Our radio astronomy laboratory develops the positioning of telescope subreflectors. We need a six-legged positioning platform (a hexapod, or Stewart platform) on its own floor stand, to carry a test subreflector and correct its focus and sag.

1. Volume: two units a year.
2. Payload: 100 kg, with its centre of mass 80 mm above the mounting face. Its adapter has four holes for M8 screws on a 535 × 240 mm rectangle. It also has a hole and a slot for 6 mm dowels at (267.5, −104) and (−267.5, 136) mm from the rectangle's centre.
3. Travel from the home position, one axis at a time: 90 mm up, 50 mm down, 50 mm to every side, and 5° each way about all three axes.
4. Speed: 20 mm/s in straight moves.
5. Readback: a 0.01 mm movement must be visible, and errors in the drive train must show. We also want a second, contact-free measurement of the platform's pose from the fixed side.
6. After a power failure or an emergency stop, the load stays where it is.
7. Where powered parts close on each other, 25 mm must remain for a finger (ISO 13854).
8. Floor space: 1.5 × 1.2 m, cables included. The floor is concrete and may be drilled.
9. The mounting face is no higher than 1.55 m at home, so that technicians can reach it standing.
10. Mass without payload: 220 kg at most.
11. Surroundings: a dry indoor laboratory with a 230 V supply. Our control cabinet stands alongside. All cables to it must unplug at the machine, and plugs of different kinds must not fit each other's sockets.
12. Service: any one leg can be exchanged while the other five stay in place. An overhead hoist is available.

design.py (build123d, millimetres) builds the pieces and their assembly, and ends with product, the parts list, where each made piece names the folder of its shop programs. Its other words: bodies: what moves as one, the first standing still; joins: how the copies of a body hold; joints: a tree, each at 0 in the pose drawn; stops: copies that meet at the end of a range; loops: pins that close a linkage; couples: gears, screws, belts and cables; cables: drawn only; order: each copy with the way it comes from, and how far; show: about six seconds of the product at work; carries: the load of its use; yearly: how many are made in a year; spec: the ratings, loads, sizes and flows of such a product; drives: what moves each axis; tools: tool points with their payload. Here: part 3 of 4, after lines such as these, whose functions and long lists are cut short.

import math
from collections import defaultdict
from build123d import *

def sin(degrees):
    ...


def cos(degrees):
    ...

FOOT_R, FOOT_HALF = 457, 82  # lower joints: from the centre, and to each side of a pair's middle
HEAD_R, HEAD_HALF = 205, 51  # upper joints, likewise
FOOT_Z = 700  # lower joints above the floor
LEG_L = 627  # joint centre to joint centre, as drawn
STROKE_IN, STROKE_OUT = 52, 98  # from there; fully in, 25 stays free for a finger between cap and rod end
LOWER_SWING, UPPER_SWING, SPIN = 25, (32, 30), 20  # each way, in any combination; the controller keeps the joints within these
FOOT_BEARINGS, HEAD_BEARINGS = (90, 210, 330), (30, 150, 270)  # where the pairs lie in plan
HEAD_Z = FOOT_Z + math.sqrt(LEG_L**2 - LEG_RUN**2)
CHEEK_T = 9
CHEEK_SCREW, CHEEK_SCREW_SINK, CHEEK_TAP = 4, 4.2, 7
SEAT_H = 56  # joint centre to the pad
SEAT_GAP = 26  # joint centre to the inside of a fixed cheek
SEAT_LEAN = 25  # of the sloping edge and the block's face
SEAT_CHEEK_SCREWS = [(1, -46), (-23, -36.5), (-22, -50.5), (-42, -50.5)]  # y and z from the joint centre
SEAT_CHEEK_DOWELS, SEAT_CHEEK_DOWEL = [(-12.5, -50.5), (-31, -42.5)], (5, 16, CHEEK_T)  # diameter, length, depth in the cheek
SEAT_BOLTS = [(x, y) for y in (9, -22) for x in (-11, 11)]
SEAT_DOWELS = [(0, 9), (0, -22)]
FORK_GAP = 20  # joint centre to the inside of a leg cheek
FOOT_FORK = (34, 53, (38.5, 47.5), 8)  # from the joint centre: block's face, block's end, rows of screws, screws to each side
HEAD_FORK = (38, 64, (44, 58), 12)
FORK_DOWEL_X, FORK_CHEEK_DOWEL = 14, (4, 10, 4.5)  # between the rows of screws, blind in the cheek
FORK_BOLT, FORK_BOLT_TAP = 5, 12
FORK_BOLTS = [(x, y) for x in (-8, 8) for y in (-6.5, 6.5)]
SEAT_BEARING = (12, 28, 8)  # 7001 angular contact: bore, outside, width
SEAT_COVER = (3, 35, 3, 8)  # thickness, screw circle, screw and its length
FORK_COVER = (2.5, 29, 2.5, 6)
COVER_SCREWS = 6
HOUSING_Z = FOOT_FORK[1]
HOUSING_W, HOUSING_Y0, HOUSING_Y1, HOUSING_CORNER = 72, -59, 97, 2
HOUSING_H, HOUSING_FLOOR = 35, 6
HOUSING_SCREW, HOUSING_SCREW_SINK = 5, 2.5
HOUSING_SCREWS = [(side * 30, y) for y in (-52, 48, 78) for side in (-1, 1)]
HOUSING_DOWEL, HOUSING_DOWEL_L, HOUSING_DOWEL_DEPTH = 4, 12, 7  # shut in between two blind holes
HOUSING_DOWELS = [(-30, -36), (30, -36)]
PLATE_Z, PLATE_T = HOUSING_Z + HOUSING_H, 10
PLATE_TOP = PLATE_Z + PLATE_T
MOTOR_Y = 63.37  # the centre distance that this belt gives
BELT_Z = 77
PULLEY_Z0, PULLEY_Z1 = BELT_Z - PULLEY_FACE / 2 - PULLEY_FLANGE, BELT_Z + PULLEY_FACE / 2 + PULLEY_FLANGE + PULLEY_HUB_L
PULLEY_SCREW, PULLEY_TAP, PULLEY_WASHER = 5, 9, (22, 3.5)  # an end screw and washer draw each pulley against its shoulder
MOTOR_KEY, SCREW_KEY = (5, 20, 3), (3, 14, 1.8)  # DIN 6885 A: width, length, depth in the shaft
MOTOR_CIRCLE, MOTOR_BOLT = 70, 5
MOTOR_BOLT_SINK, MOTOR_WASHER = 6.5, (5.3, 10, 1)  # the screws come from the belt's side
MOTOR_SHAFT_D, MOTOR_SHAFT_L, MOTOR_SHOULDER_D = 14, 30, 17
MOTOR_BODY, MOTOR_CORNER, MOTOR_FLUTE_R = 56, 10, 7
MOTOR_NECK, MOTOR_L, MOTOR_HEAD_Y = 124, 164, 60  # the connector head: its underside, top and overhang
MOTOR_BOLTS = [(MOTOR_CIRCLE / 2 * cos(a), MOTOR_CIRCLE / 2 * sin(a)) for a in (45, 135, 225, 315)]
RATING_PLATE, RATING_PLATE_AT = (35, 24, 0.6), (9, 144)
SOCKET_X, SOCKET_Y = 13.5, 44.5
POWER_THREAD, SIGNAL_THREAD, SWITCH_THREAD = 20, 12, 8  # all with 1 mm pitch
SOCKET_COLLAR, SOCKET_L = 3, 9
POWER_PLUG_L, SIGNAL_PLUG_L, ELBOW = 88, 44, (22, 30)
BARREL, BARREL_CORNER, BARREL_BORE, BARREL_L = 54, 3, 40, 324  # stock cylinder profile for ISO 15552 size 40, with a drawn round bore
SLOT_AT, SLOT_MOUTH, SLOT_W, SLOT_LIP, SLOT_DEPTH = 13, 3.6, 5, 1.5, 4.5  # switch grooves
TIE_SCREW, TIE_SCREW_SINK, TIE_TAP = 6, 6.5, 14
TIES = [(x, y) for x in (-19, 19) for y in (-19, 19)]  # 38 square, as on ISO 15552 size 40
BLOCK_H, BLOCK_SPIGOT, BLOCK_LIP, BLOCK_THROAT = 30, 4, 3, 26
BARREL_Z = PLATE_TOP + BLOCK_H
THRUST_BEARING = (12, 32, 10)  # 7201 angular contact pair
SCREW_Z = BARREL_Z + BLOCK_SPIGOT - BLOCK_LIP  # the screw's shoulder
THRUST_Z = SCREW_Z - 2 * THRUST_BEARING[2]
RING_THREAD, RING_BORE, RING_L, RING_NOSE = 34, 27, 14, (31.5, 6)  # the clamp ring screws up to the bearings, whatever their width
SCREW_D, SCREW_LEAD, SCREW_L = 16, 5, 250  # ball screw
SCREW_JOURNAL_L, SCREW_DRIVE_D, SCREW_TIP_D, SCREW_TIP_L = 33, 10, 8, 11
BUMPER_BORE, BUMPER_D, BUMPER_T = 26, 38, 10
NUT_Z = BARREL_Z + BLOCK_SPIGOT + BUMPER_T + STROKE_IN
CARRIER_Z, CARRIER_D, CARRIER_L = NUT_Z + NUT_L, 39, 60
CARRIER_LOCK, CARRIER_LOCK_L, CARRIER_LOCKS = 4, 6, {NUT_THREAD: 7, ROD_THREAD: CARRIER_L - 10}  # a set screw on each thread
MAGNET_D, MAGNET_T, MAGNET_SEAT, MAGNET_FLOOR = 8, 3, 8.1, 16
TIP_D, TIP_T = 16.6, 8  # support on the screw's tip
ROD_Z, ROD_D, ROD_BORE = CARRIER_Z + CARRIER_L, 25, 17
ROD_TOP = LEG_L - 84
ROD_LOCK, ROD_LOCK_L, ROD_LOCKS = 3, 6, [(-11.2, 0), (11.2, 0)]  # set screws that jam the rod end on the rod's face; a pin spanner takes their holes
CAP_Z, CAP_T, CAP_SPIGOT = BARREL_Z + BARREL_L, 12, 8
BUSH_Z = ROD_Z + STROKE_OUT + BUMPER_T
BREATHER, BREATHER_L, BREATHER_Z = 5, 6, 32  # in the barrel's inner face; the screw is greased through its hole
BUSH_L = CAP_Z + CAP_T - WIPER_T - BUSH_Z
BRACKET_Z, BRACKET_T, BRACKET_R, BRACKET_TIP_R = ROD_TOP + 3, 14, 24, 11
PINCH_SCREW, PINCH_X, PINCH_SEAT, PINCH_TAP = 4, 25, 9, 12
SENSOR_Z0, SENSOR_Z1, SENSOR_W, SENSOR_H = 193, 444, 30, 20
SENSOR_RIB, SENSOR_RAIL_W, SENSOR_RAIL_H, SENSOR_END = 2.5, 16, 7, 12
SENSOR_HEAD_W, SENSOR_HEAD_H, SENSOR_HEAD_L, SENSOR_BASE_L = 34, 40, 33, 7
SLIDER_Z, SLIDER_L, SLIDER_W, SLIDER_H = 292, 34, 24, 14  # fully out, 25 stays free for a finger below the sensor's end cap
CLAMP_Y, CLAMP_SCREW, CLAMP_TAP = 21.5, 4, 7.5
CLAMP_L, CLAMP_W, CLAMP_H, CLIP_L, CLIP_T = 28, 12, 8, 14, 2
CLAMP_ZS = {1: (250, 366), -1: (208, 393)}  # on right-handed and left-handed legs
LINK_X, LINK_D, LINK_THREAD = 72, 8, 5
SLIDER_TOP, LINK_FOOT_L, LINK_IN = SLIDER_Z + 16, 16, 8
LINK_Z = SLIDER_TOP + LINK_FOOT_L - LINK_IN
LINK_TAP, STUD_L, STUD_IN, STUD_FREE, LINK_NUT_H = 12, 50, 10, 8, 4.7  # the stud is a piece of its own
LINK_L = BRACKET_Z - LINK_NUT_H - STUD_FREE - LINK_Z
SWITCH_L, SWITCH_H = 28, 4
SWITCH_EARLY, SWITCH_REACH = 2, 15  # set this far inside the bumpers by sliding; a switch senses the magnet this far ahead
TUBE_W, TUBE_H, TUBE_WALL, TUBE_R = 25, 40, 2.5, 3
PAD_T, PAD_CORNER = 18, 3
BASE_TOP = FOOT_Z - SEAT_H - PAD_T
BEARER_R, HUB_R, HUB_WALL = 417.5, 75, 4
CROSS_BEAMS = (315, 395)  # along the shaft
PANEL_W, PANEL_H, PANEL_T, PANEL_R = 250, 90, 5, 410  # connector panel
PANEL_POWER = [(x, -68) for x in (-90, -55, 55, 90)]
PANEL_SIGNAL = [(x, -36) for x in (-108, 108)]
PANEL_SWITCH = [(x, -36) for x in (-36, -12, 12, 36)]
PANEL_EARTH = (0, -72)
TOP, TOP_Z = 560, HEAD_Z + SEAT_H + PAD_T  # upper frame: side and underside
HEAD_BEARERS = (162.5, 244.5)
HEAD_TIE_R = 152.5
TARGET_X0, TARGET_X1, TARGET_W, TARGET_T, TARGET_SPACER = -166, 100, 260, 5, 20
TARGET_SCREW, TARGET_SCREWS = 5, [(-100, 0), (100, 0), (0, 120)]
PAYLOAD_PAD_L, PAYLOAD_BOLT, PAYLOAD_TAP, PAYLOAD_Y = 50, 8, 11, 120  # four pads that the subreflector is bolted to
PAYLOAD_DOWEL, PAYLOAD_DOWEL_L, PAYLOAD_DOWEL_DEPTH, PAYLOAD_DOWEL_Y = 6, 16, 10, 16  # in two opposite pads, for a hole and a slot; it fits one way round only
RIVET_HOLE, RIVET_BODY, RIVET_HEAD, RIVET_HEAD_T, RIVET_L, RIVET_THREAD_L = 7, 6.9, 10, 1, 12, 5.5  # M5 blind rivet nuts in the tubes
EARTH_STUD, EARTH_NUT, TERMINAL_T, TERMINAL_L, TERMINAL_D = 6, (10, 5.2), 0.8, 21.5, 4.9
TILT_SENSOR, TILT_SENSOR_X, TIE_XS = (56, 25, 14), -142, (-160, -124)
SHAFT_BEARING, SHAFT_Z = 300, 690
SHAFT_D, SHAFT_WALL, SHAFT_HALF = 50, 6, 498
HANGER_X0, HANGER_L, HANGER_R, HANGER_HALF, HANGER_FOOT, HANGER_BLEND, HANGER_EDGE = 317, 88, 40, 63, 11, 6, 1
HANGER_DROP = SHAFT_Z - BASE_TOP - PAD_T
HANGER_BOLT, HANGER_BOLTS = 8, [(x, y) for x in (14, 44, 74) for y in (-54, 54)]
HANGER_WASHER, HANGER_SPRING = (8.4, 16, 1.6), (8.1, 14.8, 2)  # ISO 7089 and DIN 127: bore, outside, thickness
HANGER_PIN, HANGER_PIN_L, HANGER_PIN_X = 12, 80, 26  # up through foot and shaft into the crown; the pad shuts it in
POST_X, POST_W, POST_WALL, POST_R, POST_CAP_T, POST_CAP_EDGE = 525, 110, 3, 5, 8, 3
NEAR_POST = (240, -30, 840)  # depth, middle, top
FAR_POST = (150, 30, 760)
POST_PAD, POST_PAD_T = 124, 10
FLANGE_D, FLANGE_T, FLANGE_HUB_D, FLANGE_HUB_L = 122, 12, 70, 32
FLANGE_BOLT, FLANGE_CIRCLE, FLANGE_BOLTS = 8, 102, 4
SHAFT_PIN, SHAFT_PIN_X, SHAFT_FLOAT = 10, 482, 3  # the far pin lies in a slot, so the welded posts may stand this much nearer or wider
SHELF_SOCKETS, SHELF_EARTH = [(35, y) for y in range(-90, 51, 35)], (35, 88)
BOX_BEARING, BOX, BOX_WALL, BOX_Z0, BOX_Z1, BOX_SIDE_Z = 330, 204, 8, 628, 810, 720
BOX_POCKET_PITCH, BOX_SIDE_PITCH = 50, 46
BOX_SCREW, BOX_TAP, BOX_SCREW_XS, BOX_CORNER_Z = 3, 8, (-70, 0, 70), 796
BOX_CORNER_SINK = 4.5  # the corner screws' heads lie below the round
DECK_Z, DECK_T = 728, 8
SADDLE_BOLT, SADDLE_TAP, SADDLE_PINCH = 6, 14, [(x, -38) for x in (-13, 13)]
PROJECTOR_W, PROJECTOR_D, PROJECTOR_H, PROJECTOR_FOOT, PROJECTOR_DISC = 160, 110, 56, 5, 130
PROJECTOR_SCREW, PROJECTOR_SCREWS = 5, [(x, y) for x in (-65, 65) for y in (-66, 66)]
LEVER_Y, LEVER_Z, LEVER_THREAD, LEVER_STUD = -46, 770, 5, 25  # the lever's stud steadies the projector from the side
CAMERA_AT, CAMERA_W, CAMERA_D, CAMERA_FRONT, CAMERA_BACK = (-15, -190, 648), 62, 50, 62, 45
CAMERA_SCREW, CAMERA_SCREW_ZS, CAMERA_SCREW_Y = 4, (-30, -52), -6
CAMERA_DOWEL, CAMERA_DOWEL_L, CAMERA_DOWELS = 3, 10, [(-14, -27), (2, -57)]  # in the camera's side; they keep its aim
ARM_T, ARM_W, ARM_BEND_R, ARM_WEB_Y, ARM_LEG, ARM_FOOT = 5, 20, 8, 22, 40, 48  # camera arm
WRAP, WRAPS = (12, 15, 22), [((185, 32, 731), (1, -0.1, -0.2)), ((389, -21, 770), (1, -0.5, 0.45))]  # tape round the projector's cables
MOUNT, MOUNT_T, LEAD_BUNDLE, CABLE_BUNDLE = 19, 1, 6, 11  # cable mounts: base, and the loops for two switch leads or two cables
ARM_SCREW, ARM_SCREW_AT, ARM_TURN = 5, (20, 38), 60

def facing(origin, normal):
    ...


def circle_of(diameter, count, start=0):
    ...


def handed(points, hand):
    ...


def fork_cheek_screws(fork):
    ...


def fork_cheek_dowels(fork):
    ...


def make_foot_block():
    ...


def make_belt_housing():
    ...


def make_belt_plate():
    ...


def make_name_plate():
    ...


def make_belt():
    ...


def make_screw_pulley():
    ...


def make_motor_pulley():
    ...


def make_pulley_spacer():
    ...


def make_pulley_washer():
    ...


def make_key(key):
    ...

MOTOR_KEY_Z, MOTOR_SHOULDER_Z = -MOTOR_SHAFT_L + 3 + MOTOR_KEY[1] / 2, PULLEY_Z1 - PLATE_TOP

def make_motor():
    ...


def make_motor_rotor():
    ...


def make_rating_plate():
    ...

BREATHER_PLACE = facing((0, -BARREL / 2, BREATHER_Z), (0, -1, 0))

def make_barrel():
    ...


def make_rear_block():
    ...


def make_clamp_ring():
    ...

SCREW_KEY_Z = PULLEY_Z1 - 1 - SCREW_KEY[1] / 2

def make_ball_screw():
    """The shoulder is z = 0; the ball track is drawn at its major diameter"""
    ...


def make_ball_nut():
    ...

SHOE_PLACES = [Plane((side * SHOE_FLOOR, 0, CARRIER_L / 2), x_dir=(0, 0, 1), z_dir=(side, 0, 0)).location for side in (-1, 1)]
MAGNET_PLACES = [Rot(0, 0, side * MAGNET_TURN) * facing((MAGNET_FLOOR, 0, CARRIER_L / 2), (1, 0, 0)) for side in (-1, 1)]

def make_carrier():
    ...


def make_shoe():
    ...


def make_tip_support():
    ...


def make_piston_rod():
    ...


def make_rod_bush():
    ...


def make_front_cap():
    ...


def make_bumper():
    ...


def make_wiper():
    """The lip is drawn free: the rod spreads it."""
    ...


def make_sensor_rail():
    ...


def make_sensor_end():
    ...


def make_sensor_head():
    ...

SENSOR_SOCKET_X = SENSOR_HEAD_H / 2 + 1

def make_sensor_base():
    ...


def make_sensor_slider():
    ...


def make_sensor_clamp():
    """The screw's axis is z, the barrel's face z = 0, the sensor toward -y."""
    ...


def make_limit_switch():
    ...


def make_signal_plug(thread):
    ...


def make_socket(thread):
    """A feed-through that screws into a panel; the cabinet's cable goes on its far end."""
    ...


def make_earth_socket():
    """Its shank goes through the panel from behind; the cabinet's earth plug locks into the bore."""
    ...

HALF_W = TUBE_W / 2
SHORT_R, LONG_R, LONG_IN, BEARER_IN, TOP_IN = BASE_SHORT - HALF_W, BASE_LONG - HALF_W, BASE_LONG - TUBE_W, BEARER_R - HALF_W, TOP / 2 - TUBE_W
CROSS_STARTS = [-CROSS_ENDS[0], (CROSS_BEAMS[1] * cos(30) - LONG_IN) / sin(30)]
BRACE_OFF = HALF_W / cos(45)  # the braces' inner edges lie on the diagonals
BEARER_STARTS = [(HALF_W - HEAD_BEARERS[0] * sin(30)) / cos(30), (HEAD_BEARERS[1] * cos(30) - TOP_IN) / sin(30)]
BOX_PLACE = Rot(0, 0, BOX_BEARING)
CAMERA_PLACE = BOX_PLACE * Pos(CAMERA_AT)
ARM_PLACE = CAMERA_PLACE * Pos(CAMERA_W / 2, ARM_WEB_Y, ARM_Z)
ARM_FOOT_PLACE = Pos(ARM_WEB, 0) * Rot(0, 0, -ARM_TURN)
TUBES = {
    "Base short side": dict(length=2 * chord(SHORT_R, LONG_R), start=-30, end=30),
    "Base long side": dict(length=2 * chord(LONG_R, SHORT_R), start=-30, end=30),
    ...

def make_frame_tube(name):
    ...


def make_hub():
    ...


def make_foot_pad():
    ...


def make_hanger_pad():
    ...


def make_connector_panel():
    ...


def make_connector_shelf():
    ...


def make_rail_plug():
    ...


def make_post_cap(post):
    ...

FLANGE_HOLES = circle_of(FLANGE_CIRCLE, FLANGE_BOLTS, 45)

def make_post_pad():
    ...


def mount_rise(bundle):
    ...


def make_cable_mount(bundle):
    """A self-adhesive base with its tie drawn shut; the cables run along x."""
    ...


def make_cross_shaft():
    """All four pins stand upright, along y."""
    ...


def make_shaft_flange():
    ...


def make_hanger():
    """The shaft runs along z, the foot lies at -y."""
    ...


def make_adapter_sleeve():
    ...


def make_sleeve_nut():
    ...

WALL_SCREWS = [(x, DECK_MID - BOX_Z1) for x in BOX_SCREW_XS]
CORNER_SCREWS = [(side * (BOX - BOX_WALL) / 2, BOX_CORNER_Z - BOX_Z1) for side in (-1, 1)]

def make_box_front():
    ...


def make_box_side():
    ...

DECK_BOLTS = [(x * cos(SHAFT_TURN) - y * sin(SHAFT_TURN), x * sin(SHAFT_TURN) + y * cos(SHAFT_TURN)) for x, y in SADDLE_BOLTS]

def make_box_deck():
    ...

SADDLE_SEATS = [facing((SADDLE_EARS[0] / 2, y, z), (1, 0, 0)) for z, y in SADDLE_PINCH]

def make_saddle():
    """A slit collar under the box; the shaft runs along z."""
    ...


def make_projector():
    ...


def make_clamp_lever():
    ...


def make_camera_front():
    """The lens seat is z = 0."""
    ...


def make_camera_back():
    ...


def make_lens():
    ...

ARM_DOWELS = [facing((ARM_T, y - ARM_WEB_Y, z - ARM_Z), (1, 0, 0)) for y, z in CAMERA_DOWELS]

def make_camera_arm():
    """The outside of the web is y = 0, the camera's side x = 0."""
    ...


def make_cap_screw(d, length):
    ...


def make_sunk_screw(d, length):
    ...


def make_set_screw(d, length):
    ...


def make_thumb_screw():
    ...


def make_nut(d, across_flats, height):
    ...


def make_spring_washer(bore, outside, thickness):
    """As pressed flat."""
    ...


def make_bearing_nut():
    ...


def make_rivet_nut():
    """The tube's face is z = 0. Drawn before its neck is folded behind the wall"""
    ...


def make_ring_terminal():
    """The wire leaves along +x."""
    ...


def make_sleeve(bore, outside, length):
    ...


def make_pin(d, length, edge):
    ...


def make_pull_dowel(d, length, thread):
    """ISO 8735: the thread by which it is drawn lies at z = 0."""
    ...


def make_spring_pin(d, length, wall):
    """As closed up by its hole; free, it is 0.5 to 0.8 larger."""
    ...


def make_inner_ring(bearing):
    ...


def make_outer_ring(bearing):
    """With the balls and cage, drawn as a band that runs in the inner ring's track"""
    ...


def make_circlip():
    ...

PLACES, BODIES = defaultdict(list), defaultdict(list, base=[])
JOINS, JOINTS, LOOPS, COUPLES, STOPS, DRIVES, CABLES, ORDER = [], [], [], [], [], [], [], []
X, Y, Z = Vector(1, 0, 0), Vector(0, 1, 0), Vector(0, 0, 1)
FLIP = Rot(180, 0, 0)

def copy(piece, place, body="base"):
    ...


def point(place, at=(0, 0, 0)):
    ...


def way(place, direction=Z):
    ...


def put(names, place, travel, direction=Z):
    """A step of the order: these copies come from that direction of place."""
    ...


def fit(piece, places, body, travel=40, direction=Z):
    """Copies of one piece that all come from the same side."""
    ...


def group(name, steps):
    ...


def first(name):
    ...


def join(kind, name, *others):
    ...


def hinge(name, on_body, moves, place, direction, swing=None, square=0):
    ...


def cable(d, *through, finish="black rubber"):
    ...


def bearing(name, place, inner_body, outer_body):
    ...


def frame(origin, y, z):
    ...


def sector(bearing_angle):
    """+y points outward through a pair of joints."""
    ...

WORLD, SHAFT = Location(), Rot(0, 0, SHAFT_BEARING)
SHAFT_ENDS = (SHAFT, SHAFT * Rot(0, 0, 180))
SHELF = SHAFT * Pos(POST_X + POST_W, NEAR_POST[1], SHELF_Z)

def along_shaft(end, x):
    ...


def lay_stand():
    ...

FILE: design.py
def lay_shaft():
    """A pin places and clocks each hanger and keeps the frame upright; the sleeves take up the play."""
    shaft = copy("Cross shaft", along_shaft(SHAFT, 0))
    saddle = copy("Saddle", along_shaft(SHAFT, 0))
    join("clamp", saddle, shaft)
    steps, bolts = [first(shaft), put(saddle, SHAFT, SHAFT_HALF + 50, X), fit("Saddle screw", [along_shaft(SHAFT, 0) * seat for seat in SADDLE_SEATS], "base", 60)], []
    for end in SHAFT_ENDS:
        mouth, face = along_shaft(end, HANGER_X0 + HANGER_L), along_shaft(end, POST_X - POST_PAD_T) * FLIP
        sleeve, flange = copy("Adapter sleeve", mouth), copy("Shaft flange", face)
        hanger, nut = copy("Hanger", along_shaft(end, HANGER_X0)), copy("Sleeve nut", mouth * Rot(0, 0, 90))
        dowel = copy("Hanger pin", end * Pos(HANGER_X0 + HANGER_PIN_X, 0, SHAFT_Z - HANGER_DROP))
        pin = copy("Shaft pin", end * Pos(SHAFT_PIN_X, 0, SHAFT_Z - FLANGE_HUB_D / 2))
        join("clamp", sleeve, shaft)
        join("press", dowel, hanger)
        join("press", pin, flange)
        steps += [put(sleeve, end, 150, X), put(hanger, end, 200, X), put(dowel, end, 90, -Z), put(nut, end, 120, X), put(flange, end, 50, X)]
        screws = [copy("Flange bolt", face * Pos(x, y, FLANGE_T)) for x, y in FLANGE_HOLES]
        bolts += [{"put": screws, "path": [way(face, 55 * Z), [0, 0, 250]]}, put(pin, end, 80)]
    ORDER.extend([put(group("shaft", steps), WORLD, 250), *bolts])


def rivet_nut(tube, place, body):
    step = fit("Rivet nut", [place], body, 15)
    join("crimp", tube, *step["put"])
    return step


def lay_base_frame():
    level = Pos(0, 0, BASE_TOP - TUBE_H / 2)

    def across(name, angle, radius):
        return copy(name, level * sector(angle) * Pos(-TUBES[name]["length"] / 2, radius))

    def spoke(name, angle):
        return copy(name, level * Rot(0, 0, angle) * Pos(HUB_R, 0))

    hub = copy("Hub", level)
    long_spokes = {a: spoke("Long spoke", a) for a in FOOT_BEARINGS}
    short_spokes = {a: spoke("Front spoke" if a == 270 else "Short spoke", a) for a in HEAD_BEARINGS}
    bearers = {a: across("Base bearer", a, BEARER_R) for a in FOOT_BEARINGS}
    long_sides = {a: across("Base long side", a, LONG_R) for a in HEAD_BEARINGS}
    short_sides = {a: across("Base short side", a, SHORT_R) for a in FOOT_BEARINGS}
    tubes = [*long_spokes.values(), *short_spokes.values(), *bearers.values(), *long_sides.values(), *short_sides.values()]
    join("weld", hub, *long_spokes.values(), *short_spokes.values())
    pads, panels = [], []
    for a in FOOT_BEARINGS:
        neighbours = [long_sides[(a + turn) % 360] for turn in (-60, 60)]
        pads.append(copy("Foot pad", sector(a) * Pos(0, 0, BASE_TOP)))
        panels.append(copy("Connector panel", panel_place(a)))
        join("weld", bearers[a], long_spokes[a], *neighbours, pads[-1], panels[-1])
        join("weld", short_sides[a], *neighbours, pads[-1])
    for a in HEAD_BEARINGS:
        join("weld", long_sides[a], short_spokes[a])
    for side, end, long_side, foot in ((1, SHAFT_ENDS[0], 270, 330), (-1, SHAFT_ENDS[1], 150, 90)):
        middle = spoke("Shaft spoke", SHAFT_BEARING + 90 - 90 * side)
        inner, outer = (copy(name, level * SHAFT * Pos(side * x, y) * Rot(0, 0, 90) * Rot(90 - 90 * side, 0, 0)) for name, x, y in zip(("Inner cross beam", "Outer cross beam"), CROSS_BEAMS, CROSS_STARTS))
        pads.append(copy("Hanger pad", end * Pos(HANGER_X0, 0, BASE_TOP)))
        join("weld", middle, hub, inner)
        join("weld", inner, short_spokes[long_side], long_spokes[foot], pads[-1])
        join("weld", outer, long_sides[long_side], bearers[foot], pads[-1])
        tubes += [inner, outer, middle]
    steps = [first(hub), *(put(tube, WORLD, 50) for tube in tubes), put(pads, WORLD, 30), put(panels, WORLD, 30, -Z)]
    for at in ARM_SCREW_AT:
        steps.append(rivet_nut(short_spokes[270], ARM_PLACE * ARM_FOOT_PLACE * facing((at, RIVET_HEAD_T, 0), -Y), "base"))
    ORDER.append({"put": [group("base frame", steps)], "path": [[0, 0, -150], way(SHAFT, 1100 * Y)]})
    seats = [end * Pos(HANGER_X0 + x, y, BASE_TOP + PAD_T + HANGER_FOOT) for end in SHAFT_ENDS for x, y in HANGER_BOLTS]
    springs = [seat * Pos(0, 0, HANGER_WASHER[2]) for seat in seats]
    ORDER.extend([fit("Hanger washer", seats, "base", 80), fit("Hanger spring washer", springs, "base", 80), fit("Hanger bolt", [seat * Pos(0, 0, HANGER_SPRING[2]) for seat in springs], "base", 80)])


def panel_place(angle):
    """z points outward, y up from the panel's top edge."""
    return sector(angle) * frame(Vector(0, PANEL_R, BASE_TOP - TUBE_H), Z, Y)


PLUGS = []  # steps that come last, when the cables are laid


def outlet(kind, place):
    """A socket with its plug; gives the end of the cable."""
    collar = place * Pos(0, 0, SOCKET_COLLAR)
    PLUGS.extend([fit(kind + " socket", [place], "base", 20), fit(kind + " plug", [collar], "base", 20)])
    return "base", collar, (0, 0, POWER_PLUG_L if kind in ("Power", "Encoder") else SIGNAL_PLUG_L), -Z


def earth_point(piece, place, bonded):
    """place: the back of a panel, on bare metal. The first nut locks the stud or socket, the second holds the bonding lead."""
    seat = place * Pos(0, 0, PANEL_T + EARTH_NUT[1])
    top = seat * Pos(0, 0, TERMINAL_T)
    ORDER.extend([fit(piece, [place * FLIP], "base", 25), fit("Earth nut", [place * Pos(0, 0, PANEL_T)], "base", 20)])
    if bonded:
        ORDER.extend([fit("Earth terminal", [seat], "base", 20), fit("Earth washer", [top], "base", 20), fit("Earth nut", [top * Pos(0, 0, 0.5)], "base", 20)])
    return seat


def lay_earth():
    """One lead bonds the base frame to the stand; each panel's earth socket takes a plugged earth wire from the cabinet."""
    seats = [earth_point("Earth socket", panel_place(a) * Pos(PANEL_EARTH) * Rot(0, 0, -90), a == FOOT_BEARINGS[-1]) for a in FOOT_BEARINGS]
    stand = earth_point("Earth stud", SHELF * Pos(SHELF_EARTH) * Rot(0, 0, 90), True)
    cable(3.5, ("base", seats[-1], (TERMINAL_L, 0, 2), X), ("base", SHAFT, (500, 200, 400), X), ("base", SHAFT, (660, 150, 470), (0.3, -1, 0.5)), ("base", stand, (TERMINAL_L, 0, 2), -X), finish="#8fb52a plastic")


def cable_mount(piece, host, place, bundle, body):
    """Gives the middle of its loop."""
    PLUGS.append(fit(piece, [place], body, 15))
    join("glue", host, *PLUGS[-1]["put"])
    return place * Pos(0, 0, mount_rise(bundle))


# ---------------------------------------------------------------- universal joints
def close_cheek(kind, piece, face, screws, dowels, yoke_body, cross_body):
    """A cheek with its dowels, screws, bearing and cover; face is the middle of its outer side."""
    cover, (_, length, depth) = (FORK_COVER, FORK_CHEEK_DOWEL) if kind == "Fork" else (SEAT_COVER, SEAT_CHEEK_DOWEL)
    name = copy(piece, face, yoke_body)
    pins = fit(kind + " cheek dowel", [face * Pos(x, y, depth - length - CHEEK_T) for x, y in dowels], yoke_body, 15, -Z)
    join("press", name, *pins["put"])
    bench, inside = [first(name), pins], []
    if kind == "Fork":
        cup, needles = copy("Fork bearing cup", face * FLIP, yoke_body), copy("Fork bearing needles", face * FLIP, cross_body)
        join("press", name, cup)
        bench.append(put([cup, needles], face, 15))
    else:
        inside = [put(bearing("Seat bearing", face * Pos(0, 0, -CHEEK_T), cross_body, yoke_body), face, 15), fit("Seat shim", [face * Pos(0, 0, SEAT_BEARING[2] - CHEEK_T)], yoke_body, 15)]
    return [
        put(group(name + " with dowels", bench), face, 20),
        fit("Cheek screw", [face * Pos(x, y, -CHEEK_SCREW_SINK) for x, y in screws], yoke_body, 20),
        *inside,
        fit(kind + " cover", [face], yoke_body, 15),
        fit(kind + " cover screw", [face * Pos(x, y, cover[0]) for x, y in circle_of(cover[1], COVER_SCREWS)], yoke_body, 15),
    ]


def lay_joint(name, seat_place, fork_place, fork, fork_cheek, bodies):
    """Builds a universal joint on the fork's block; bodies: the seat's, the cross's and the fork's. Gives its steps, and those that fix it to its pad."""
    seat_body, cross_body, fork_body = bodies
    pivot, arm = Vector(way(seat_place, X)), Vector(way(fork_place, Y))
    block, forks, seats = copy("Seat block", seat_place, seat_body), [], []
    for side in (1, -1):
        face = fork_place * frame(Y * side * (FORK_GAP + CHEEK_T), -Z, Y * side)
        forks.append(close_cheek("Fork", fork_cheek, face, fork_cheek_screws(fork), fork_cheek_dowels(fork), fork_body, cross_body))
        face = seat_place * frame(X * side * (SEAT_GAP + CHEEK_T), Z, X * side)
        seats.append(close_cheek("Seat", "Seat cheek " + ("left" if side > 0 else "right"), face, handed(SEAT_CHEEK_SCREWS, side), handed(SEAT_CHEEK_DOWELS, side), seat_body, cross_body))
    cross = copy("Cross", frame(seat_place.position, arm, pivot.cross(arm)), cross_body)
    half = group(name + " seat", [first(block), *seats[0]])
    back = seat_place * Pos(0, 0, -SEAT_H - PAD_T)
    bolts = fit("Seat bolt", [back * Pos(x, y) * FLIP for x, y in SEAT_BOLTS], seat_body)
    dowels = fit("Seat dowel", [back * Pos(x, y) for x, y in SEAT_DOWELS], seat_body, 40, -Z)
    join("press", block, *dowels["put"])
    return [*forks[0], put(cross, fork_place, 60, -Y), *forks[1], put(half, seat_place, 80, X), *seats[1]], [bolts, dowels]


# ---------------------------------------------------------------- legs
def leg_ends():
    """For each leg: its pair's bearing below, its hand, and the places of its two fixed yokes."""
    for below in FOOT_BEARINGS:
        for hand in (1, -1):
            foot = sector(below) * frame(Vector(hand * FOOT_HALF, FOOT_R, FOOT_Z), -Y, Z)
            head = sector(below - 60 * hand) * frame(Vector(-hand * HEAD_HALF, HEAD_R, HEAD_Z), X * -hand, -Z)
            yield below, hand, foot, head


def lay_screw(n, leg, hand, cylinder, screw, rod):
    """Rear block, ball screw, carrier and piston rod."""
    block, low = copy("Rear block", leg * Pos(0, 0, PLATE_TOP), cylinder), copy("Bumper", leg * Pos(0, 0, BARREL_Z + BLOCK_SPIGOT), cylinder)
    spindle, nut = copy("Ball screw", leg * Pos(0, 0, SCREW_Z), screw), copy("Ball nut", leg * Pos(0, 0, NUT_Z), rod)
    at = leg * Pos(0, 0, CARRIER_Z) * Rot(0, 0, 90 - 90 * hand)
    carrier = copy("Carrier", at, rod)
    shoes = [fit("Shoe", [at * place], rod, 15) for place in SHOE_PLACES]
    magnets = [fit("Magnet", [at * place], rod, 15) for place in MAGNET_PLACES]
    join("press", carrier, *(step["put"][0] for step in shoes))
    join("glue", carrier, *(step["put"][0] for step in magnets))
    join("glue", low, block)
    tip = leg * Pos(0, 0, SCREW_Z + SCREW_L)
    steps = [
        first(block),
        *(put(bearing("Thrust bearing", leg * Pos(0, 0, THRUST_Z + k * THRUST_BEARING[2]), screw, cylinder), leg, 40, -Z) for k in (1, 0)),
        put(low, leg, 20),
        put([spindle, nut], leg, 100),
        fit("Locknut", [leg * Pos(0, 0, THRUST_Z) * FLIP], screw, 60),
        put(group(f"carrier {n}", [first(carrier), *shoes, *magnets]), leg, 160),
        fit("Tip support", [tip], screw, 20),
        fit("Circlip", [tip * Pos(0, 0, TIP_T)], screw, 10),
        fit("Piston rod", [leg * Pos(0, 0, ROD_Z)], rod, 120),
        fit("Carrier lock screw", [at * facing((0, d / 2 + CARRIER_LOCK_L, z), Y) for d, z in CARRIER_LOCKS.items()], rod, 15),
    ]
    COUPLES.append({"follows": f"screw {n}", "drive": f"leg {n}", "ratio": -360 / SCREW_LEAD, "between": [spindle, nut], "unit": True})
    STOPS.append({"joint": f"leg {n}", "at": -STROKE_IN, "between": [nut, low]})
    return steps, carrier


def switch_places(leg, hand):
    """The outer switch ends the outward stroke, the inner one the return."""
    return [leg * Pos(-hand * SLOT_AT, side * BARREL / 2, CARRIER_Z + CARRIER_L / 2 + side * (stroke - SWITCH_EARLY + SWITCH_REACH)) * Rot(0, 0, 90 * side) for side, stroke in ((1, STROKE_OUT), (-1, STROKE_IN))]


def lay_barrel(n, leg, hand, cylinder, carrier):
    side = leg * Rot(0, 0, 90 - 90 * hand)
    barrel = copy("Barrel", leg * Pos(0, 0, BARREL_Z), cylinder)
    switches = fit("Limit switch", switch_places(leg, hand), cylinder, 280)
    cap, bush = copy("Front cap", side * Pos(0, 0, CAP_Z), cylinder), copy("Rod bush", leg * Pos(0, 0, BUSH_Z), cylinder)
    wiper = copy("Wiper", leg * Pos(0, 0, BUSH_Z + BUSH_L), cylinder)
    high = copy("Bumper", leg * Pos(0, 0, BUSH_Z - BUMPER_T), cylinder)
    join("clamp", barrel, *switches["put"])
    join("press", cap, bush, wiper)
    join("glue", high, bush)
    STOPS.append({"joint": f"leg {n}", "at": STROKE_OUT, "between": [carrier, high]})
    return [
        put(barrel, leg, 430),
        fit("Breather", [leg * Pos(0, 0, BARREL_Z) * BREATHER_PLACE], cylinder, 15),
        switches,
        put(group(f"front cap {n}", [first(cap), put(bush, leg, 30, -Z), put(high, leg, 20, -Z), put(wiper, leg, 20)]), leg, 180),
        fit("Cap screw", [leg * Pos(x, y, CAP_Z + CAP_T - TIE_SCREW_SINK) for x, y in TIES], cylinder, 30),
    ]


def lay_pulley(name, shaft_place, shaft_d, key, key_z, body):
    """Gives the pulley, the step of its key, and the steps that follow."""
    key_name = copy(name + " key", shaft_place * Pos(shaft_d / 2 - key[2], 0, key_z), body)
    wheel = copy(name + " pulley", shaft_place * Pos(0, 0, BELT_Z), body)
    end = shaft_place * Pos(0, 0, PULLEY_Z0 - PULLEY_WASHER[1]) * FLIP
    return wheel, put(key_name, shaft_place, 10, X), [put(wheel, shaft_place, 40, -Z), fit("Pulley washer", [end], body, 15), fit("Pulley screw", [end], body, 20)]

def lay_belt_drive(n, leg, cylinder, screw, rotor):
    axis, flange = leg * Pos(0, MOTOR_Y, 0), leg * Pos(0, MOTOR_Y, PLATE_TOP)
    ring, belt_plate = copy("Clamp ring", leg * Pos(0, 0, THRUST_Z - RING_L), cylinder), copy("Belt plate", leg * Pos(0, 0, PLATE_Z), cylinder)
    motor, shaft = copy("Servo motor", flange, cylinder), copy("Motor rotor", flange, rotor)
    rating = copy("Rating plate", flange * frame(Vector(-MOTOR_BODY / 2, *RATING_PLATE_AT), Z, -X), cylinder)
    large, large_key, large_steps = lay_pulley("Screw", leg, SCREW_DRIVE_D, SCREW_KEY, SCREW_KEY_Z, screw)
    small, small_key, small_steps = lay_pulley("Motor", axis, MOTOR_SHAFT_D, MOTOR_KEY, PLATE_TOP + MOTOR_KEY_Z, rotor)
    seats = [axis * Pos(x, y, PLATE_Z + MOTOR_BOLT_SINK) * FLIP for x, y in MOTOR_BOLTS]
    belt = copy("Belt", leg * Pos(0, 0, BELT_Z), cylinder)
    floor = leg * Pos(0, 0, HOUSING_Z)
    housing, block = copy("Belt housing", floor, cylinder), copy("Foot block", leg, cylinder)
    label = copy("Name plate", floor * frame(Vector(0, HOUSING_Y1, HOUSING_H / 2), Z, Y), cylinder)
    dowels = fit("Housing dowel", [leg * Pos(x, y, PLATE_Z - HOUSING_DOWEL_L / 2) for x, y in HOUSING_DOWELS], cylinder, 15)
    join("glue", label, housing)
    join("press", housing, *dowels["put"])
    tub = [first(housing), put(block, leg, 20, -Z), fit("Foot screw", [floor * Pos(x, y, HOUSING_FLOOR) for x, y in FORK_BOLTS], cylinder, 50), dowels, put(label, leg, 10, Y)]
    COUPLES.append({"follows": f"motor {n}", "drive": f"screw {n}", "between": [small, large], "belt": belt})
    # 1.27 N m x 2 through a 5 mm lead at 85 %; the peak is the drive's limit of 3.6 A, against 12.8 kN static for a fork's two needle cups
    DRIVES.append({"joint": f"leg {n}", "by": [motor, shaft], "rated": 2700, "peak": 3500, "speed": 20, "brake": True})
    hinge(f"screw {n}", cylinder, screw, leg * Pos(0, 0, SCREW_Z), Z)
    hinge(f"motor {n}", cylinder, rotor, flange, Z)
    return [
        put(ring, leg, 60, -Z),
        fit("Pulley spacer", [leg * Pos(0, 0, PULLEY_Z1)], screw, 50, -Z),
        large_key,
        put(belt_plate, leg, 50, -Z),
        fit("Tie screw", [leg * Pos(x, y, PLATE_Z + TIE_SCREW_SINK) * FLIP for x, y in TIES], cylinder, 60),
        *large_steps,
        put(group(f"motor {n}", [{"put": [motor, shaft, rating]}, small_key, *small_steps]), leg, 400),
        fit("Motor washer", seats, cylinder),
        fit("Motor bolt", [seat * Pos(0, 0, MOTOR_WASHER[2]) for seat in seats], cylinder),
        {"put": [belt], "in_place": "wound"},  # endless: hooked over the small pulley, slid onto the large one, and tensioned by the motor
        put(group(f"belt housing {n}", tub), leg, 50, -Z),
        fit("Housing screw", [floor * Pos(x, y, HOUSING_SCREW_SINK) * FLIP for x, y in HOUSING_SCREWS], cylinder, 50),
    ]


def lay_sensor(n, leg, hand, cylinder, rod):
    side = leg * Rot(0, 0, 90 - 90 * hand)
    face = side * Pos(BARREL / 2, 0, 0)
    parts = [copy(name, face * Pos(0, 0, z), cylinder) for name, z in (("Sensor rail", SENSOR_Z0), ("Sensor head", SENSOR_Z0), ("Sensor base", SENSOR_Z0 - SENSOR_HEAD_L), ("Sensor end", SENSOR_Z1 - SENSOR_END))]
    clamps = [face * frame(Vector(0, y * CLAMP_Y, z), Y * y, X) for z in CLAMP_ZS[hand] for y in (-1, 1)]
    arm = side * Pos(0, 0, BRACKET_Z)
    rod_end, bracket = copy("Rod end", leg * Pos(0, 0, ROD_TOP), rod), copy("Rod bracket", arm, rod)
    feet = fit("Sensor clamp", clamps, cylinder, 40)
    join("press", parts[0], parts[1], parts[3])  # the sensor comes with its head and end cap screwed on
    join("clamp", parts[0], *feet["put"])
    join("clamp", bracket, rod_end)
    return [
        put([*parts, copy("Sensor slider", face * Pos(0, 0, SLIDER_Z), rod)], side, 80, X),
        feet,
        fit("Sensor clip", [place * Pos(0, 0, CLAMP_H) for place in clamps], cylinder, 40),
        fit("Clamp screw", [place * Pos(0, 0, CLAMP_H + CLIP_T) for place in clamps], cylinder, 40),
        put(group(f"guide rod {n}", [first(copy("Guide rod", side * Pos(LINK_X, 0, LINK_Z), rod)), fit("Guide nut", [side * Pos(LINK_X, 0, SLIDER_TOP)], rod, 20, -Z)]), leg, 170),
        fit("Guide stud", [side * Pos(LINK_X, 0, LINK_Z + LINK_L - STUD_IN + STUD_L)], rod, 20),
        fit("Guide nut", [arm * Pos(LINK_X, 0, 0) * FLIP], rod, 40, -Z),
        put(rod_end, leg, 30),
        fit("Rod lock screw", [leg * Pos(x, y, ROD_TOP + ROD_LOCK_L) for x, y in ROD_LOCKS], rod, 30),
        put(bracket, leg, 60),
        fit("Pinch screw", [arm * facing((PINCH_X, -PINCH_SEAT, BRACKET_T / 2), -Y)], rod, 40),
        fit("Guide nut", [arm * Pos(LINK_X, 0, BRACKET_T)], rod, 20),
    ]


def lay_swivel(n, fork, rod, swivel):
    block = copy("Swivel block", fork, swivel)
    rings = [bearing("Seat bearing", fork * Pos(0, 0, z), rod, swivel) for z in (HEAD_FORK[0], HEAD_FORK[1] - SEAT_BEARING[2])]
    join("press", block, *(outer for _, outer in rings))
    steps = [first(block), put(rings[0], fork, 15, -Z), put(rings[1], fork, 15)]
    return [put(group(f"swivel {n}", steps), fork, 50, -Z), fit("Locknut", [fork * Pos(0, 0, HEAD_FORK[0]) * FLIP], rod, 20)]


def lay_leg_cables(n, leg, below, hand, cylinder):
    ground, panel = sector(below), panel_place(below) * Pos(0, 0, PANEL_T)
    power = sorted((p for p in PANEL_POWER if p[0] * hand < 0), key=lambda p: -p[0])
    switches = sorted((p for p in PANEL_SWITCH if p[0] * hand < 0), key=lambda p: abs(p[0]))
    for kind, x, (across, down) in zip(("Power", "Encoder"), (-SOCKET_X, SOCKET_X), power):
        collar = leg * Pos(x, MOTOR_Y + SOCKET_Y, PLATE_TOP + MOTOR_NECK - SOCKET_COLLAR) * FLIP
        PLUGS.append(fit(kind + " plug", [collar], cylinder, 20))
        cable(9, (cylinder, collar, (0, 0, POWER_PLUG_L), Z), (cylinder, leg, (x * 0.5 + hand * 8, 110, 75), (hand * 0.3, -0.1, -1)), ("base", ground, (hand * 142 + x * 0.4, 541, 690), (hand * 0.2, 0.1, -1)), ("base", ground, (hand * 146 + x * 0.4, 552, 585), (-hand * 0.2, 0.2, -1)), outlet(kind, panel * Pos(across, down)))
    side = leg * Rot(0, 0, 90 - 90 * hand)
    collar = side * Pos(BARREL / 2 + SENSOR_SOCKET_X, 0, SENSOR_Z0 - SENSOR_HEAD_L - SENSOR_BASE_L - SOCKET_COLLAR) * FLIP
    PLUGS.append({"put": [copy("Sensor plug", collar, cylinder)], "path": [way(collar, 12 * Z), way(side, 60 * X), [0, 0, 250]]})
    across, down = next(p for p in PANEL_SIGNAL if p[0] * hand < 0)
    cable(5, (cylinder, collar, (ELBOW[1], 0, ELBOW[0]), X), (cylinder, side, (95, hand * 12, 100), (0, hand * 0.3, -1)), ("base", ground, (hand * 150, 505, 680), (-hand * 0.3, 1, -1.1)), ("base", ground, (hand * 120, 545, 595), -Z), outlet("Signal", panel * Pos(across, down)))
    loop = cable_mount("Lead mount", f"Belt housing-{n}", leg * frame(Vector(-hand * HOUSING_W / 2, 0, BELT_Z), Y, X * -hand), LEAD_BUNDLE, cylinder)
    off = point(leg.inverse() * loop)[0]
    for kind, switch, y, (across, down) in zip(("Outward limit", "Return limit"), switch_places(leg, hand), (1, -1), switches):
        z = (leg.inverse() * switch).position.Z - SWITCH_L / 2
        cable(2.5, (cylinder, switch, (2, 0, -SWITCH_L / 2), -Z), (cylinder, leg, (-hand * 38, y * 31, z - 40), (-hand * 0.5, 0, -1)), (cylinder, leg, (off, y * 1.4, BELT_Z + 12), -Z), (cylinder, leg, (off, y * 1.4, BELT_Z - 12), -Z), ("base", ground, (-across * 0.8, 520, 668), (0, 1, -0.5)), ("base", ground, (-across, 552, 595), -Z), outlet(kind, panel * Pos(across, down)))


def lay_leg(n, below, hand, foot, head):
    low_cross, cylinder, screw, rotor, rod, swivel, top_cross = (f"{part} {n}" for part in ("lower cross", "cylinder", "screw", "rotor", "rod", "swivel", "upper cross"))
    along = (head.position - foot.position).normalized()
    leg = frame(foot.position, Vector(way(foot, X)).cross(along).normalized(), along)
    fork = frame(head.position, Vector(way(head, X)).cross(along).normalized(), -along)
    low_skew, top_skew = (math.degrees(math.asin(along.dot(Vector(way(end, X))))) for end in (foot, head))
    hinge(f"lower pivot {n}a", "base", low_cross, foot, X, LOWER_SWING)
    hinge(f"lower pivot {n}b", low_cross, cylinder, leg, Y, LOWER_SWING, low_skew)
    JOINTS.append({"name": f"leg {n}", "type": "slide", "on": cylinder, "moves": rod, "at": point(leg, (0, 0, CAP_Z)), "axis": way(leg), "range": [-STROKE_IN, STROKE_OUT]})
    hinge(f"spin {n}", rod, swivel, fork * Pos(0, 0, HEAD_FORK[1]), -Z, SPIN)
    hinge(f"upper pivot {n}a", swivel, top_cross, fork, Y, UPPER_SWING[0], -top_skew)
    if n == 1:
        lean = math.degrees(math.atan2(-along.dot(Vector(way(head, Y))), along.Z))
        hinge(f"upper pivot {n}b", top_cross, "platform", head, X, UPPER_SWING[1], SEAT_LEAN - lean)
    else:
        LOOPS.extend({"between": [top_cross, "platform"], "at": point(head, X * side * (SEAT_GAP + SEAT_BEARING[2] / 2)), "axis": way(head, X)} for side in (-1, 1))  # one for each trunnion
    steps, carrier = lay_screw(n, leg, hand, cylinder, screw, rod)
    steps += lay_barrel(n, leg, hand, cylinder, carrier) + lay_belt_drive(n, leg, cylinder, screw, rotor) + lay_sensor(n, leg, hand, cylinder, rod) + lay_swivel(n, fork, rod, swivel)
    lower, foot_fixing = lay_joint(f"lower joint {n}", foot, leg, FOOT_FORK, "Foot cheek", ("base", low_cross, cylinder))
    upper, head_fixing = lay_joint(f"upper joint {n}", head, fork, HEAD_FORK, "Swivel cheek", ("platform", top_cross, swivel))
    outward = sector(below)
    ORDER.extend([put(group(f"leg {n}", steps + lower + upper), outward, 450, Y), head_fixing[0], *({"put": step["put"], "path": [[0, 0, -90], way(outward, 300 * Y)]} for step in foot_fixing), head_fixing[1]])
    lay_leg_cables(n, leg, below, hand, cylinder)


# ---------------------------------------------------------------- upper frame
def lay_platform():
    level = Pos(0, 0, TOP_Z + TUBE_H / 2)

    def tube(name, x, y, heading, side=1):
        """side = -1 lays it mirrored about the y axis."""
        return copy(name, level * Pos(side * x, y) * Rot(0, 0, 90 + side * (heading - 90)) * Rot(90 - 90 * side, 0, 0), "platform")

    back, left, front, right = sides = [copy("Top side", level * Rot(0, 0, a) * Pos(HALF_W - TOP / 2, TOP / 2 - HALF_W), "platform") for a in (0, 90, 180, 270)]
    middle, rear, tie = tube("Top middle beam", -TOP_IN, 0, 0), tube("Top back beam", 0, HALF_W, 90), tube("Top tie", -HEAD_TIE_R, -HEAD_TIE_R, 0)
    pads = {a: copy("Head pad", sector(a) * Pos(0, 0, TOP_Z - PAD_T), "platform") for a in HEAD_BEARINGS}
    for k in range(4):
        join("weld", sides[k - 1], sides[k])
    join("weld", middle, left, right, rear)
    join("weld", rear, back)
    join("weld", pads[270], front, tie)
    tubes = [*sides[1:], middle, rear]
    for side, near, far, pad in ((1, right, left, pads[30]), (-1, left, right, pads[150])):
        brace = tube("Top brace", -TOP_IN, BRACE_OFF - TOP_IN, 45, side)
        inner, outer = (tube(name, r * cos(30) - t * sin(30), r * sin(30) + t * cos(30), 120, side) for name, r, t in zip(("Inner top bearer", "Outer top bearer"), HEAD_BEARERS, BEARER_STARTS))
        join("weld", brace, far, middle, tie)
        join("weld", inner, middle, back, pad)
        join("weld", outer, near, back, pad)
        tubes += [brace, inner, outer]
    feet = []
    for side, beam in ((1, right), (-1, left)):
        feet += [copy("Payload pad", Pos(side * (TOP / 2 - HALF_W), y, TOP_Z + TUBE_H), "platform") for y in (-PAYLOAD_Y, PAYLOAD_Y)]
        join("weld", beam, *feet[-2:])
    weldment = group("upper frame", [first(back), *(put(name, WORLD, 50) for name in [*tubes, tie]), put(list(pads.values()), WORLD, 30, -Z), put(feet, WORLD, 30)])
    under = TOP_Z - RIVET_HEAD_T - TARGET_SPACER
    sensor = Pos(TILT_SENSOR_X, 0, TOP_Z + TUBE_H)
    tilt = copy("Tilt sensor", sensor, "platform")
    ties = [copy("Cable tie", Pos(x, 0, TOP_Z + (TUBE_H + TILT_SENSOR[2]) / 2), "platform") for x in TIE_XS]
    for name in ties:
        join("tie", name, tilt, middle)
    pegs = fit("Payload dowel", [PLACES["Payload pad"][k] * Pos(0, PAYLOAD_DOWEL_Y, PAD_T - PAYLOAD_DOWEL_DEPTH) for k in (0, -1)], "platform", 20)
    for peg, pad in zip(pegs["put"], (feet[0], feet[-1])):
        join("press", peg, pad)
    steps = [
        first(weldment),
        pegs,
        *(rivet_nut(rear if y else middle, Pos(x, y, TOP_Z) * FLIP, "platform") for x, y in TARGET_SCREWS),
        put(tilt, WORLD, 20),
        {"put": ties, "in_place": "tied"},
        fit("Target spacer", [Pos(x, y, under) for x, y in TARGET_SCREWS], "platform", 30, -Z),
        fit("Target plate", [BOX_PLACE * Pos(0, 0, under - TARGET_T)], "platform", 30, -Z),
        fit("Target screw", [Pos(x, y, under - TARGET_T) * FLIP for x, y in TARGET_SCREWS], "platform"),
    ]
    ORDER.append(put(group("platform", steps), WORLD, 80))
    loop = cable_mount("Cable mount", right, Pos(TOP / 2 - HALF_W, -20, TOP_Z + TUBE_H), CABLE_BUNDLE, "platform")
    for k, y in enumerate((-2.5, 2.5)):
        cable(4, ("platform", sensor, (TILT_SENSOR[0] / 2, y, 5), X), ("platform", loop, (-15, y, 0), X), ("platform", loop, (15, y, 0), X), ("platform", WORLD, (319 + y, y - 20, TOP_Z + 12), (0.35, 0, -1)), ("base", WORLD, (404 - 2 * y, y - 20, 1096), (0.4, 0, -1)), ("base", WORLD, (459 + 2 * y, y - 20, 965), (0.42, 0, -1)), ("base", WORLD, (580 + y, y - 40, 700), (0.3, -0.4, -1)), ("base", SHAFT, (660, 140, 610 + 2 * y), (0.3, -1, 0.1)), post_outlet("CAN", 4 - k))


def post_outlet(kind, k):
    return outlet(kind, SHELF * Pos(*SHELF_SOCKETS[k], PANEL_T))


# ---------------------------------------------------------------- measuring unit
def lay_measuring_unit():
    deck = BOX_PLACE * Pos(0, 0, DECK_Z)
    steps = [first(copy("Box deck", deck))]
    for name, turns in (("Box side", (90, 270)), ("Box front", (0, 180))):
        for turn in turns:
            wall = BOX_PLACE * Rot(0, 0, turn) * frame(Vector(0, -BOX / 2, BOX_Z1), Z, -Y)
            steps += [fit(name, [wall], "base", 20), fit("Box screw", [wall * Pos(at) for at in WALL_SCREWS], "base", 20)]
            if name == "Box front":
                steps.append(fit("Box corner screw", [wall * Pos(x, y, -BOX_CORNER_SINK) for x, y in CORNER_SCREWS], "base", 20))
    top = deck * Pos(0, 0, DECK_T)
    front, back = copy("Camera front", CAMERA_PLACE), copy("Camera back", CAMERA_PLACE * Pos(0, 0, -CAMERA_FRONT))
    camera_plug = CAMERA_PLACE * Pos(0, 0, -CAMERA_FRONT - CAMERA_BACK - SOCKET_COLLAR) * FLIP
    arm, pegs = copy("Camera arm", ARM_PLACE), fit("Camera dowel", [ARM_PLACE * place * Pos(0, 0, -CAMERA_DOWEL_L) for place in ARM_DOWELS], "base", 15)
    join("press", front, *pegs["put"])
    ORDER.extend([
        put(group("measuring box", steps), WORLD, 120),
        fit("Deck screw", [top * Pos(at) for at in DECK_BOLTS], "base", 110),
        fit("Projector", [top], "base", 90),
        fit("Projector screw", [top * Pos(x, y, PROJECTOR_FOOT) for x, y in PROJECTOR_SCREWS], "base", 90),
        fit("Clamp lever", [BOX_PLACE * frame(Vector(PROJECTOR_W / 2 + LEVER_STUD, LEVER_Y, LEVER_Z), Vector(0, -sin(10), cos(10)), X)], "base", 30),
        put(arm, WORLD, 60, -Z),
        fit("Arm screw", [ARM_PLACE * ARM_FOOT_PLACE * facing((at, -ARM_T, 0), -Y) for at in ARM_SCREW_AT], "base", 25),
        {"put": [group("camera", [{"put": [front, back]}, pegs])], "path": [way(CAMERA_PLACE, -ARM_T * 2 * X), [0, 0, -150]]},
        fit("Thumb screw", [CAMERA_PLACE * facing((CAMERA_W / 2 + ARM_T, CAMERA_SCREW_Y, z), X) for z in CAMERA_SCREW_ZS], "base", 12),
        fit("Lens", [CAMERA_PLACE], "base", 20),
        fit("Camera plug", [camera_plug], "base", 20),
    ])
    PLUGS.append({"put": [copy("Cable wrap", SHAFT * facing(*wrap) * Pos(0, 0, -WRAP[2] / 2)) for wrap in WRAPS], "in_place": "wound"})
    cable(5, ("base", camera_plug, (0, 0, SIGNAL_PLUG_L), Z), ("base", SHAFT, (260, -130, 400), X), ("base", SHAFT, (600, -210, 470), (1, -0.1, 0.8)), ("base", SHAFT, (668, -175, 590), (0.1, 1, 0.5)), post_outlet("Camera", 0))
    loop = cable_mount("Cable mount", "Near post-1", SHELF * frame(Vector(0, -35, 150), Y, X), CABLE_BUNDLE, "base")
    for k, (kind, y) in enumerate((("Projector", -2.6), ("Trigger", 2.6))):
        window = -BOX_SIDE_PITCH / 2 + y
        wrapped = [("base", SHAFT, Vector(at) + Y * y, heading) for at, heading in WRAPS]
        cable(5, ("base", BOX_PLACE, (PROJECTOR_W / 2, window, 756), X), ("base", BOX_PLACE, (BOX / 2 + 10, window, 755), (1, 0, -0.1)), wrapped[0], ("base", SHAFT, (297, 7 - y, 738 + y), (1, -0.3, 0.15)), wrapped[1], ("base", SHAFT, (473, -58 - y, 823 - y), (1, -0.2, 0.6)), ("base", SHAFT, (530, y - 62, 845), (1, 0, 0.1)), ("base", SHAFT, (630, y - 62, 845), (1, 0, -0.1)), ("base", SHAFT, (662, y - 63, 800), (-0.05, 0, -1)), ("base", loop, (-15, y, 0), X), ("base", loop, (15, y, 0), X), post_outlet(kind, 1 + k))


lay_stand()
lay_shaft()
lay_base_frame()
lay_earth()
lay_measuring_unit()
lay_platform()
for number, ends in enumerate(leg_ends(), 1):
    lay_leg(number, *ends)
ORDER.extend(PLUGS)


def pose(shift=(0, 0, 0), tilt=(0, 0, 0)):
    """The six strokes that give the platform this pose."""
    moved = Pos(shift) * Pos(0, 0, HEAD_Z) * Rot(*tilt) * Pos(0, 0, -HEAD_Z)
    return {f"leg {n}": round(((moved * head).position - foot.position).length - LEG_L, 1) for n, (_, _, foot, head) in enumerate(leg_ends(), 1)}


def copies(name, piece):
    return [place * piece for place in PLACES[name]]


if __name__ == "__main__":
    assembly = Compound(children=[
        *copies("Floor tie", make_frame_tube("Floor tie")),  # Floor tie
        *copies("Floor rail", make_frame_tube("Floor rail")),  # Floor rail
        *copies("Near post", make_frame_tube("Near post")),  # Near post
        *copies("Near post cap", make_post_cap(NEAR_POST)),  # Near post cap
        *copies("Post pad", make_post_pad()),  # Post pad
        *copies("Far post", make_frame_tube("Far post")),  # Far post
        *copies("Far post cap", make_post_cap(FAR_POST)),  # Far post cap
        *copies("Post stay", make_frame_tube("Post stay")),  # Post stay
        *copies("Connector shelf", make_connector_shelf()),  # Connector shelf
        *copies("Rail plug", make_rail_plug()),  # Rail plug
        *copies("Cross shaft", make_cross_shaft()),  # Cross shaft
        *copies("Adapter sleeve", make_adapter_sleeve()),  # Adapter sleeve
        *copies("Shaft flange", make_shaft_flange()),  # Shaft flange
        *copies("Hanger", make_hanger()),  # Hanger
        *copies("Hanger pin", make_pull_dowel(HANGER_PIN, HANGER_PIN_L, 6)),  # Hanger pin
        *copies("Sleeve nut", make_sleeve_nut()),  # Sleeve nut
        *copies("Shaft pin", make_spring_pin(SHAFT_PIN, FLANGE_HUB_D, 2)),  # Shaft pin
        *copies("Flange bolt", make_cap_screw(FLANGE_BOLT, 20)),  # Flange bolt
        *copies("Hub", make_hub()),  # Hub
        *copies("Long spoke", make_frame_tube("Long spoke")),  # Long spoke
        *copies("Short spoke", make_frame_tube("Short spoke")),  # Short spoke
        *copies("Front spoke", make_frame_tube("Front spoke")),  # Front spoke
        *copies("Base bearer", make_frame_tube("Base bearer")),  # Base bearer
        *copies("Base long side", make_frame_tube("Base long side")),  # Base long side
        *copies("Base short side", make_frame_tube("Base short side")),  # Base short side
        *copies("Foot pad", make_foot_pad()),  # Foot pad
        *copies("Connector panel", make_connector_panel()),  # Connector panel
        *copies("Shaft spoke", make_frame_tube("Shaft spoke")),  # Shaft spoke
        *copies("Inner cross beam", make_frame_tube("Inner cross beam")),  # Inner cross beam
        *copies("Outer cross beam", make_frame_tube("Outer cross beam")),  # Outer cross beam
        *copies("Hanger pad", make_hanger_pad()),  # Hanger pad
        *copies("Hanger washer", make_sleeve(*HANGER_WASHER)),  # Hanger washer
        *copies("Hanger spring washer", make_spring_washer(*HANGER_SPRING)),  # Hanger spring washer
        *copies("Hanger bolt", make_cap_screw(HANGER_BOLT, 30)),  # Hanger bolt
        *copies("Rivet nut", make_rivet_nut()),  # Rivet nut
        *copies("Earth stud", make_cap_screw(EARTH_STUD, 20)),  # Earth stud
        *copies("Earth socket", make_earth_socket()),  # Earth socket
        *copies("Earth nut", make_nut(EARTH_STUD, *EARTH_NUT)),  # Earth nut
        *copies("Earth terminal", make_ring_terminal()),  # Earth terminal
        *copies("Earth washer", make_sleeve(6.4, 12, 0.5)),  # Earth washer
        *copies("Box deck", make_box_deck()),  # Box deck
        *copies("Box side", make_box_side()),  # Box side
        *copies("Box screw", make_sunk_screw(BOX_SCREW, 14)),  # Box screw
        *copies("Box corner screw", make_cap_screw(BOX_SCREW, 10)),  # Box corner screw
        *copies("Box front", make_box_front()),  # Box front
        *copies("Saddle", make_saddle()),  # Saddle
        *copies("Camera front", make_camera_front()),  # Camera front
        *copies("Camera back", make_camera_back()),  # Camera back
        *copies("Saddle screw", make_cap_screw(SADDLE_BOLT, 40)),  # Saddle screw
        *copies("Deck screw", make_sunk_screw(SADDLE_BOLT, 20)),  # Deck screw
        *copies("Projector", make_projector()),  # Projector
        *copies("Projector screw", make_cap_screw(PROJECTOR_SCREW, 12)),  # Projector screw
        *copies("Clamp lever", make_clamp_lever()),  # Clamp lever
        *copies("Camera arm", make_camera_arm()),  # Camera arm
        *copies("Camera dowel", make_pin(CAMERA_DOWEL, CAMERA_DOWEL_L, 0.3)),  # Camera dowel
        *copies("Arm screw", make_cap_screw(ARM_SCREW, 20)),  # Arm screw
        *copies("Thumb screw", make_thumb_screw()),  # Thumb screw
        *copies("Lens", make_lens()),  # Lens
        *copies("Cable wrap", make_sleeve(*WRAP)),  # Cable wrap
        *copies("Cable mount", make_cable_mount(CABLE_BUNDLE)),  # Cable mount
        *copies("Lead mount", make_cable_mount(LEAD_BUNDLE)),  # Lead mount
        *copies("Signal plug", make_signal_plug(SIGNAL_THREAD)),  # Signal plug
        *copies("Signal socket", make_socket(SIGNAL_THREAD)),  # Signal socket
        *copies("Camera plug", make_signal_plug(SIGNAL_THREAD)),  # Camera plug
        *copies("Camera socket", make_socket(SIGNAL_THREAD)),  # Camera socket
        *copies("Projector plug", make_signal_plug(SIGNAL_THREAD)),  # Projector plug
        *copies("Projector socket", make_socket(SIGNAL_THREAD)),  # Projector socket
        *copies("Trigger plug", make_signal_plug(SIGNAL_THREAD)),  # Trigger plug
        *copies("Trigger socket", make_socket(SIGNAL_THREAD)),  # Trigger socket
        *copies("CAN plug", make_signal_plug(SIGNAL_THREAD)),  # CAN plug
        *copies("CAN socket", make_socket(SIGNAL_THREAD)),  # CAN socket
        *copies("Outward limit plug", make_signal_plug(SWITCH_THREAD)),  # Outward limit plug
        *copies("Outward limit socket", make_socket(SWITCH_THREAD)),  # Outward limit socket
        *copies("Return limit plug", make_signal_plug(SWITCH_THREAD)),  # Return limit plug
        *copies("Return limit socket", make_socket(SWITCH_THREAD)),  # Return limit socket
        *copies("Rear block", make_rear_block()),  # Rear block
        *copies("Bumper", make_bumper()),  # Bumper
        *copies("Ball screw", make_ball_screw()),  # Ball screw
        *copies("Ball nut", make_ball_nut()),  # Ball nut
        *copies("Carrier", make_carrier()),  # Carrier
        *copies("Shoe", make_shoe()),  # Shoe
        *copies("Magnet", make_pin(MAGNET_D, MAGNET_T, 0.2)),  # Magnet
        *copies("Thrust bearing inner ring", make_inner_ring(THRUST_BEARING)),  # Thrust bearing inner ring
        *copies("Thrust bearing outer ring", make_outer_ring(THRUST_BEARING)),  # Thrust bearing outer ring
        *copies("Locknut", make_bearing_nut()),  # Locknut
        *copies("Carrier lock screw", make_set_screw(CARRIER_LOCK, CARRIER_LOCK_L)),  # Carrier lock screw
        *copies("Tip support", make_tip_support()),  # Tip support
        *copies("Circlip", make_circlip()),  # Circlip
        *copies("Piston rod", make_piston_rod()),  # Piston rod
        *copies("Barrel", make_barrel()),  # Barrel
        *copies("Breather", make_set_screw(BREATHER, BREATHER_L)),  # Breather
        *copies("Limit switch", make_limit_switch()),  # Limit switch
        *copies("Front cap", make_front_cap()),  # Front cap
        *copies("Rod bush", make_rod_bush()),  # Rod bush
        *copies("Wiper", make_wiper()),  # Wiper
        *copies("Cap screw", make_cap_screw(TIE_SCREW, 16)),  # Cap screw
        *copies("Clamp ring", make_clamp_ring()),  # Clamp ring
        *copies("Belt plate", make_belt_plate()),  # Belt plate
        *copies("Servo motor", make_motor()),  # Servo motor
        *copies("Motor rotor", make_motor_rotor()),  # Motor rotor
        *copies("Rating plate", make_rating_plate()),  # Rating plate
        *copies("Screw key", make_key(SCREW_KEY)),  # Screw key
        *copies("Screw pulley", make_screw_pulley()),  # Screw pulley
        *copies("Pulley spacer", make_pulley_spacer()),  # Pulley spacer
        *copies("Pulley washer", make_pulley_washer()),  # Pulley washer
        *copies("Pulley screw", make_sunk_screw(PULLEY_SCREW, 12)),  # Pulley screw
        *copies("Motor key", make_key(MOTOR_KEY)),  # Motor key
        *copies("Motor pulley", make_motor_pulley()),  # Motor pulley
        *copies("Belt", make_belt()),  # Belt
        *copies("Belt housing", make_belt_housing()),  # Belt housing
        *copies("Foot block", make_foot_block()),  # Foot block
        *copies("Name plate", make_name_plate()),  # Name plate
        *copies("Housing dowel", make_pin(HOUSING_DOWEL, HOUSING_DOWEL_L, 0.4)),  # Housing dowel
        *copies("Foot screw", make_sunk_screw(FORK_BOLT, 16)),  # Foot screw
        *copies("Tie screw", make_cap_screw(TIE_SCREW, 45)),  # Tie screw
        *copies("Motor bolt", make_cap_screw(MOTOR_BOLT, 12)),  # Motor bolt
        *copies("Motor washer", make_sleeve(*MOTOR_WASHER)),  # Motor washer
        *copies("Housing screw", make_cap_screw(HOUSING_SCREW, 40)),  # Housing screw
        *copies("Sensor rail", make_sensor_rail()),  # Sensor rail
        *copies("Sensor head", make_sensor_head()),  # Sensor head
        *copies("Sensor base", make_sensor_base()),  # Sensor base
        *copies("Sensor end", make_sensor_end()),  # Sensor end
        *copies("Sensor slider", make_sensor_slider()),  # Sensor slider
        *copies("Sensor clamp", make_sensor_clamp()),  # Sensor clamp
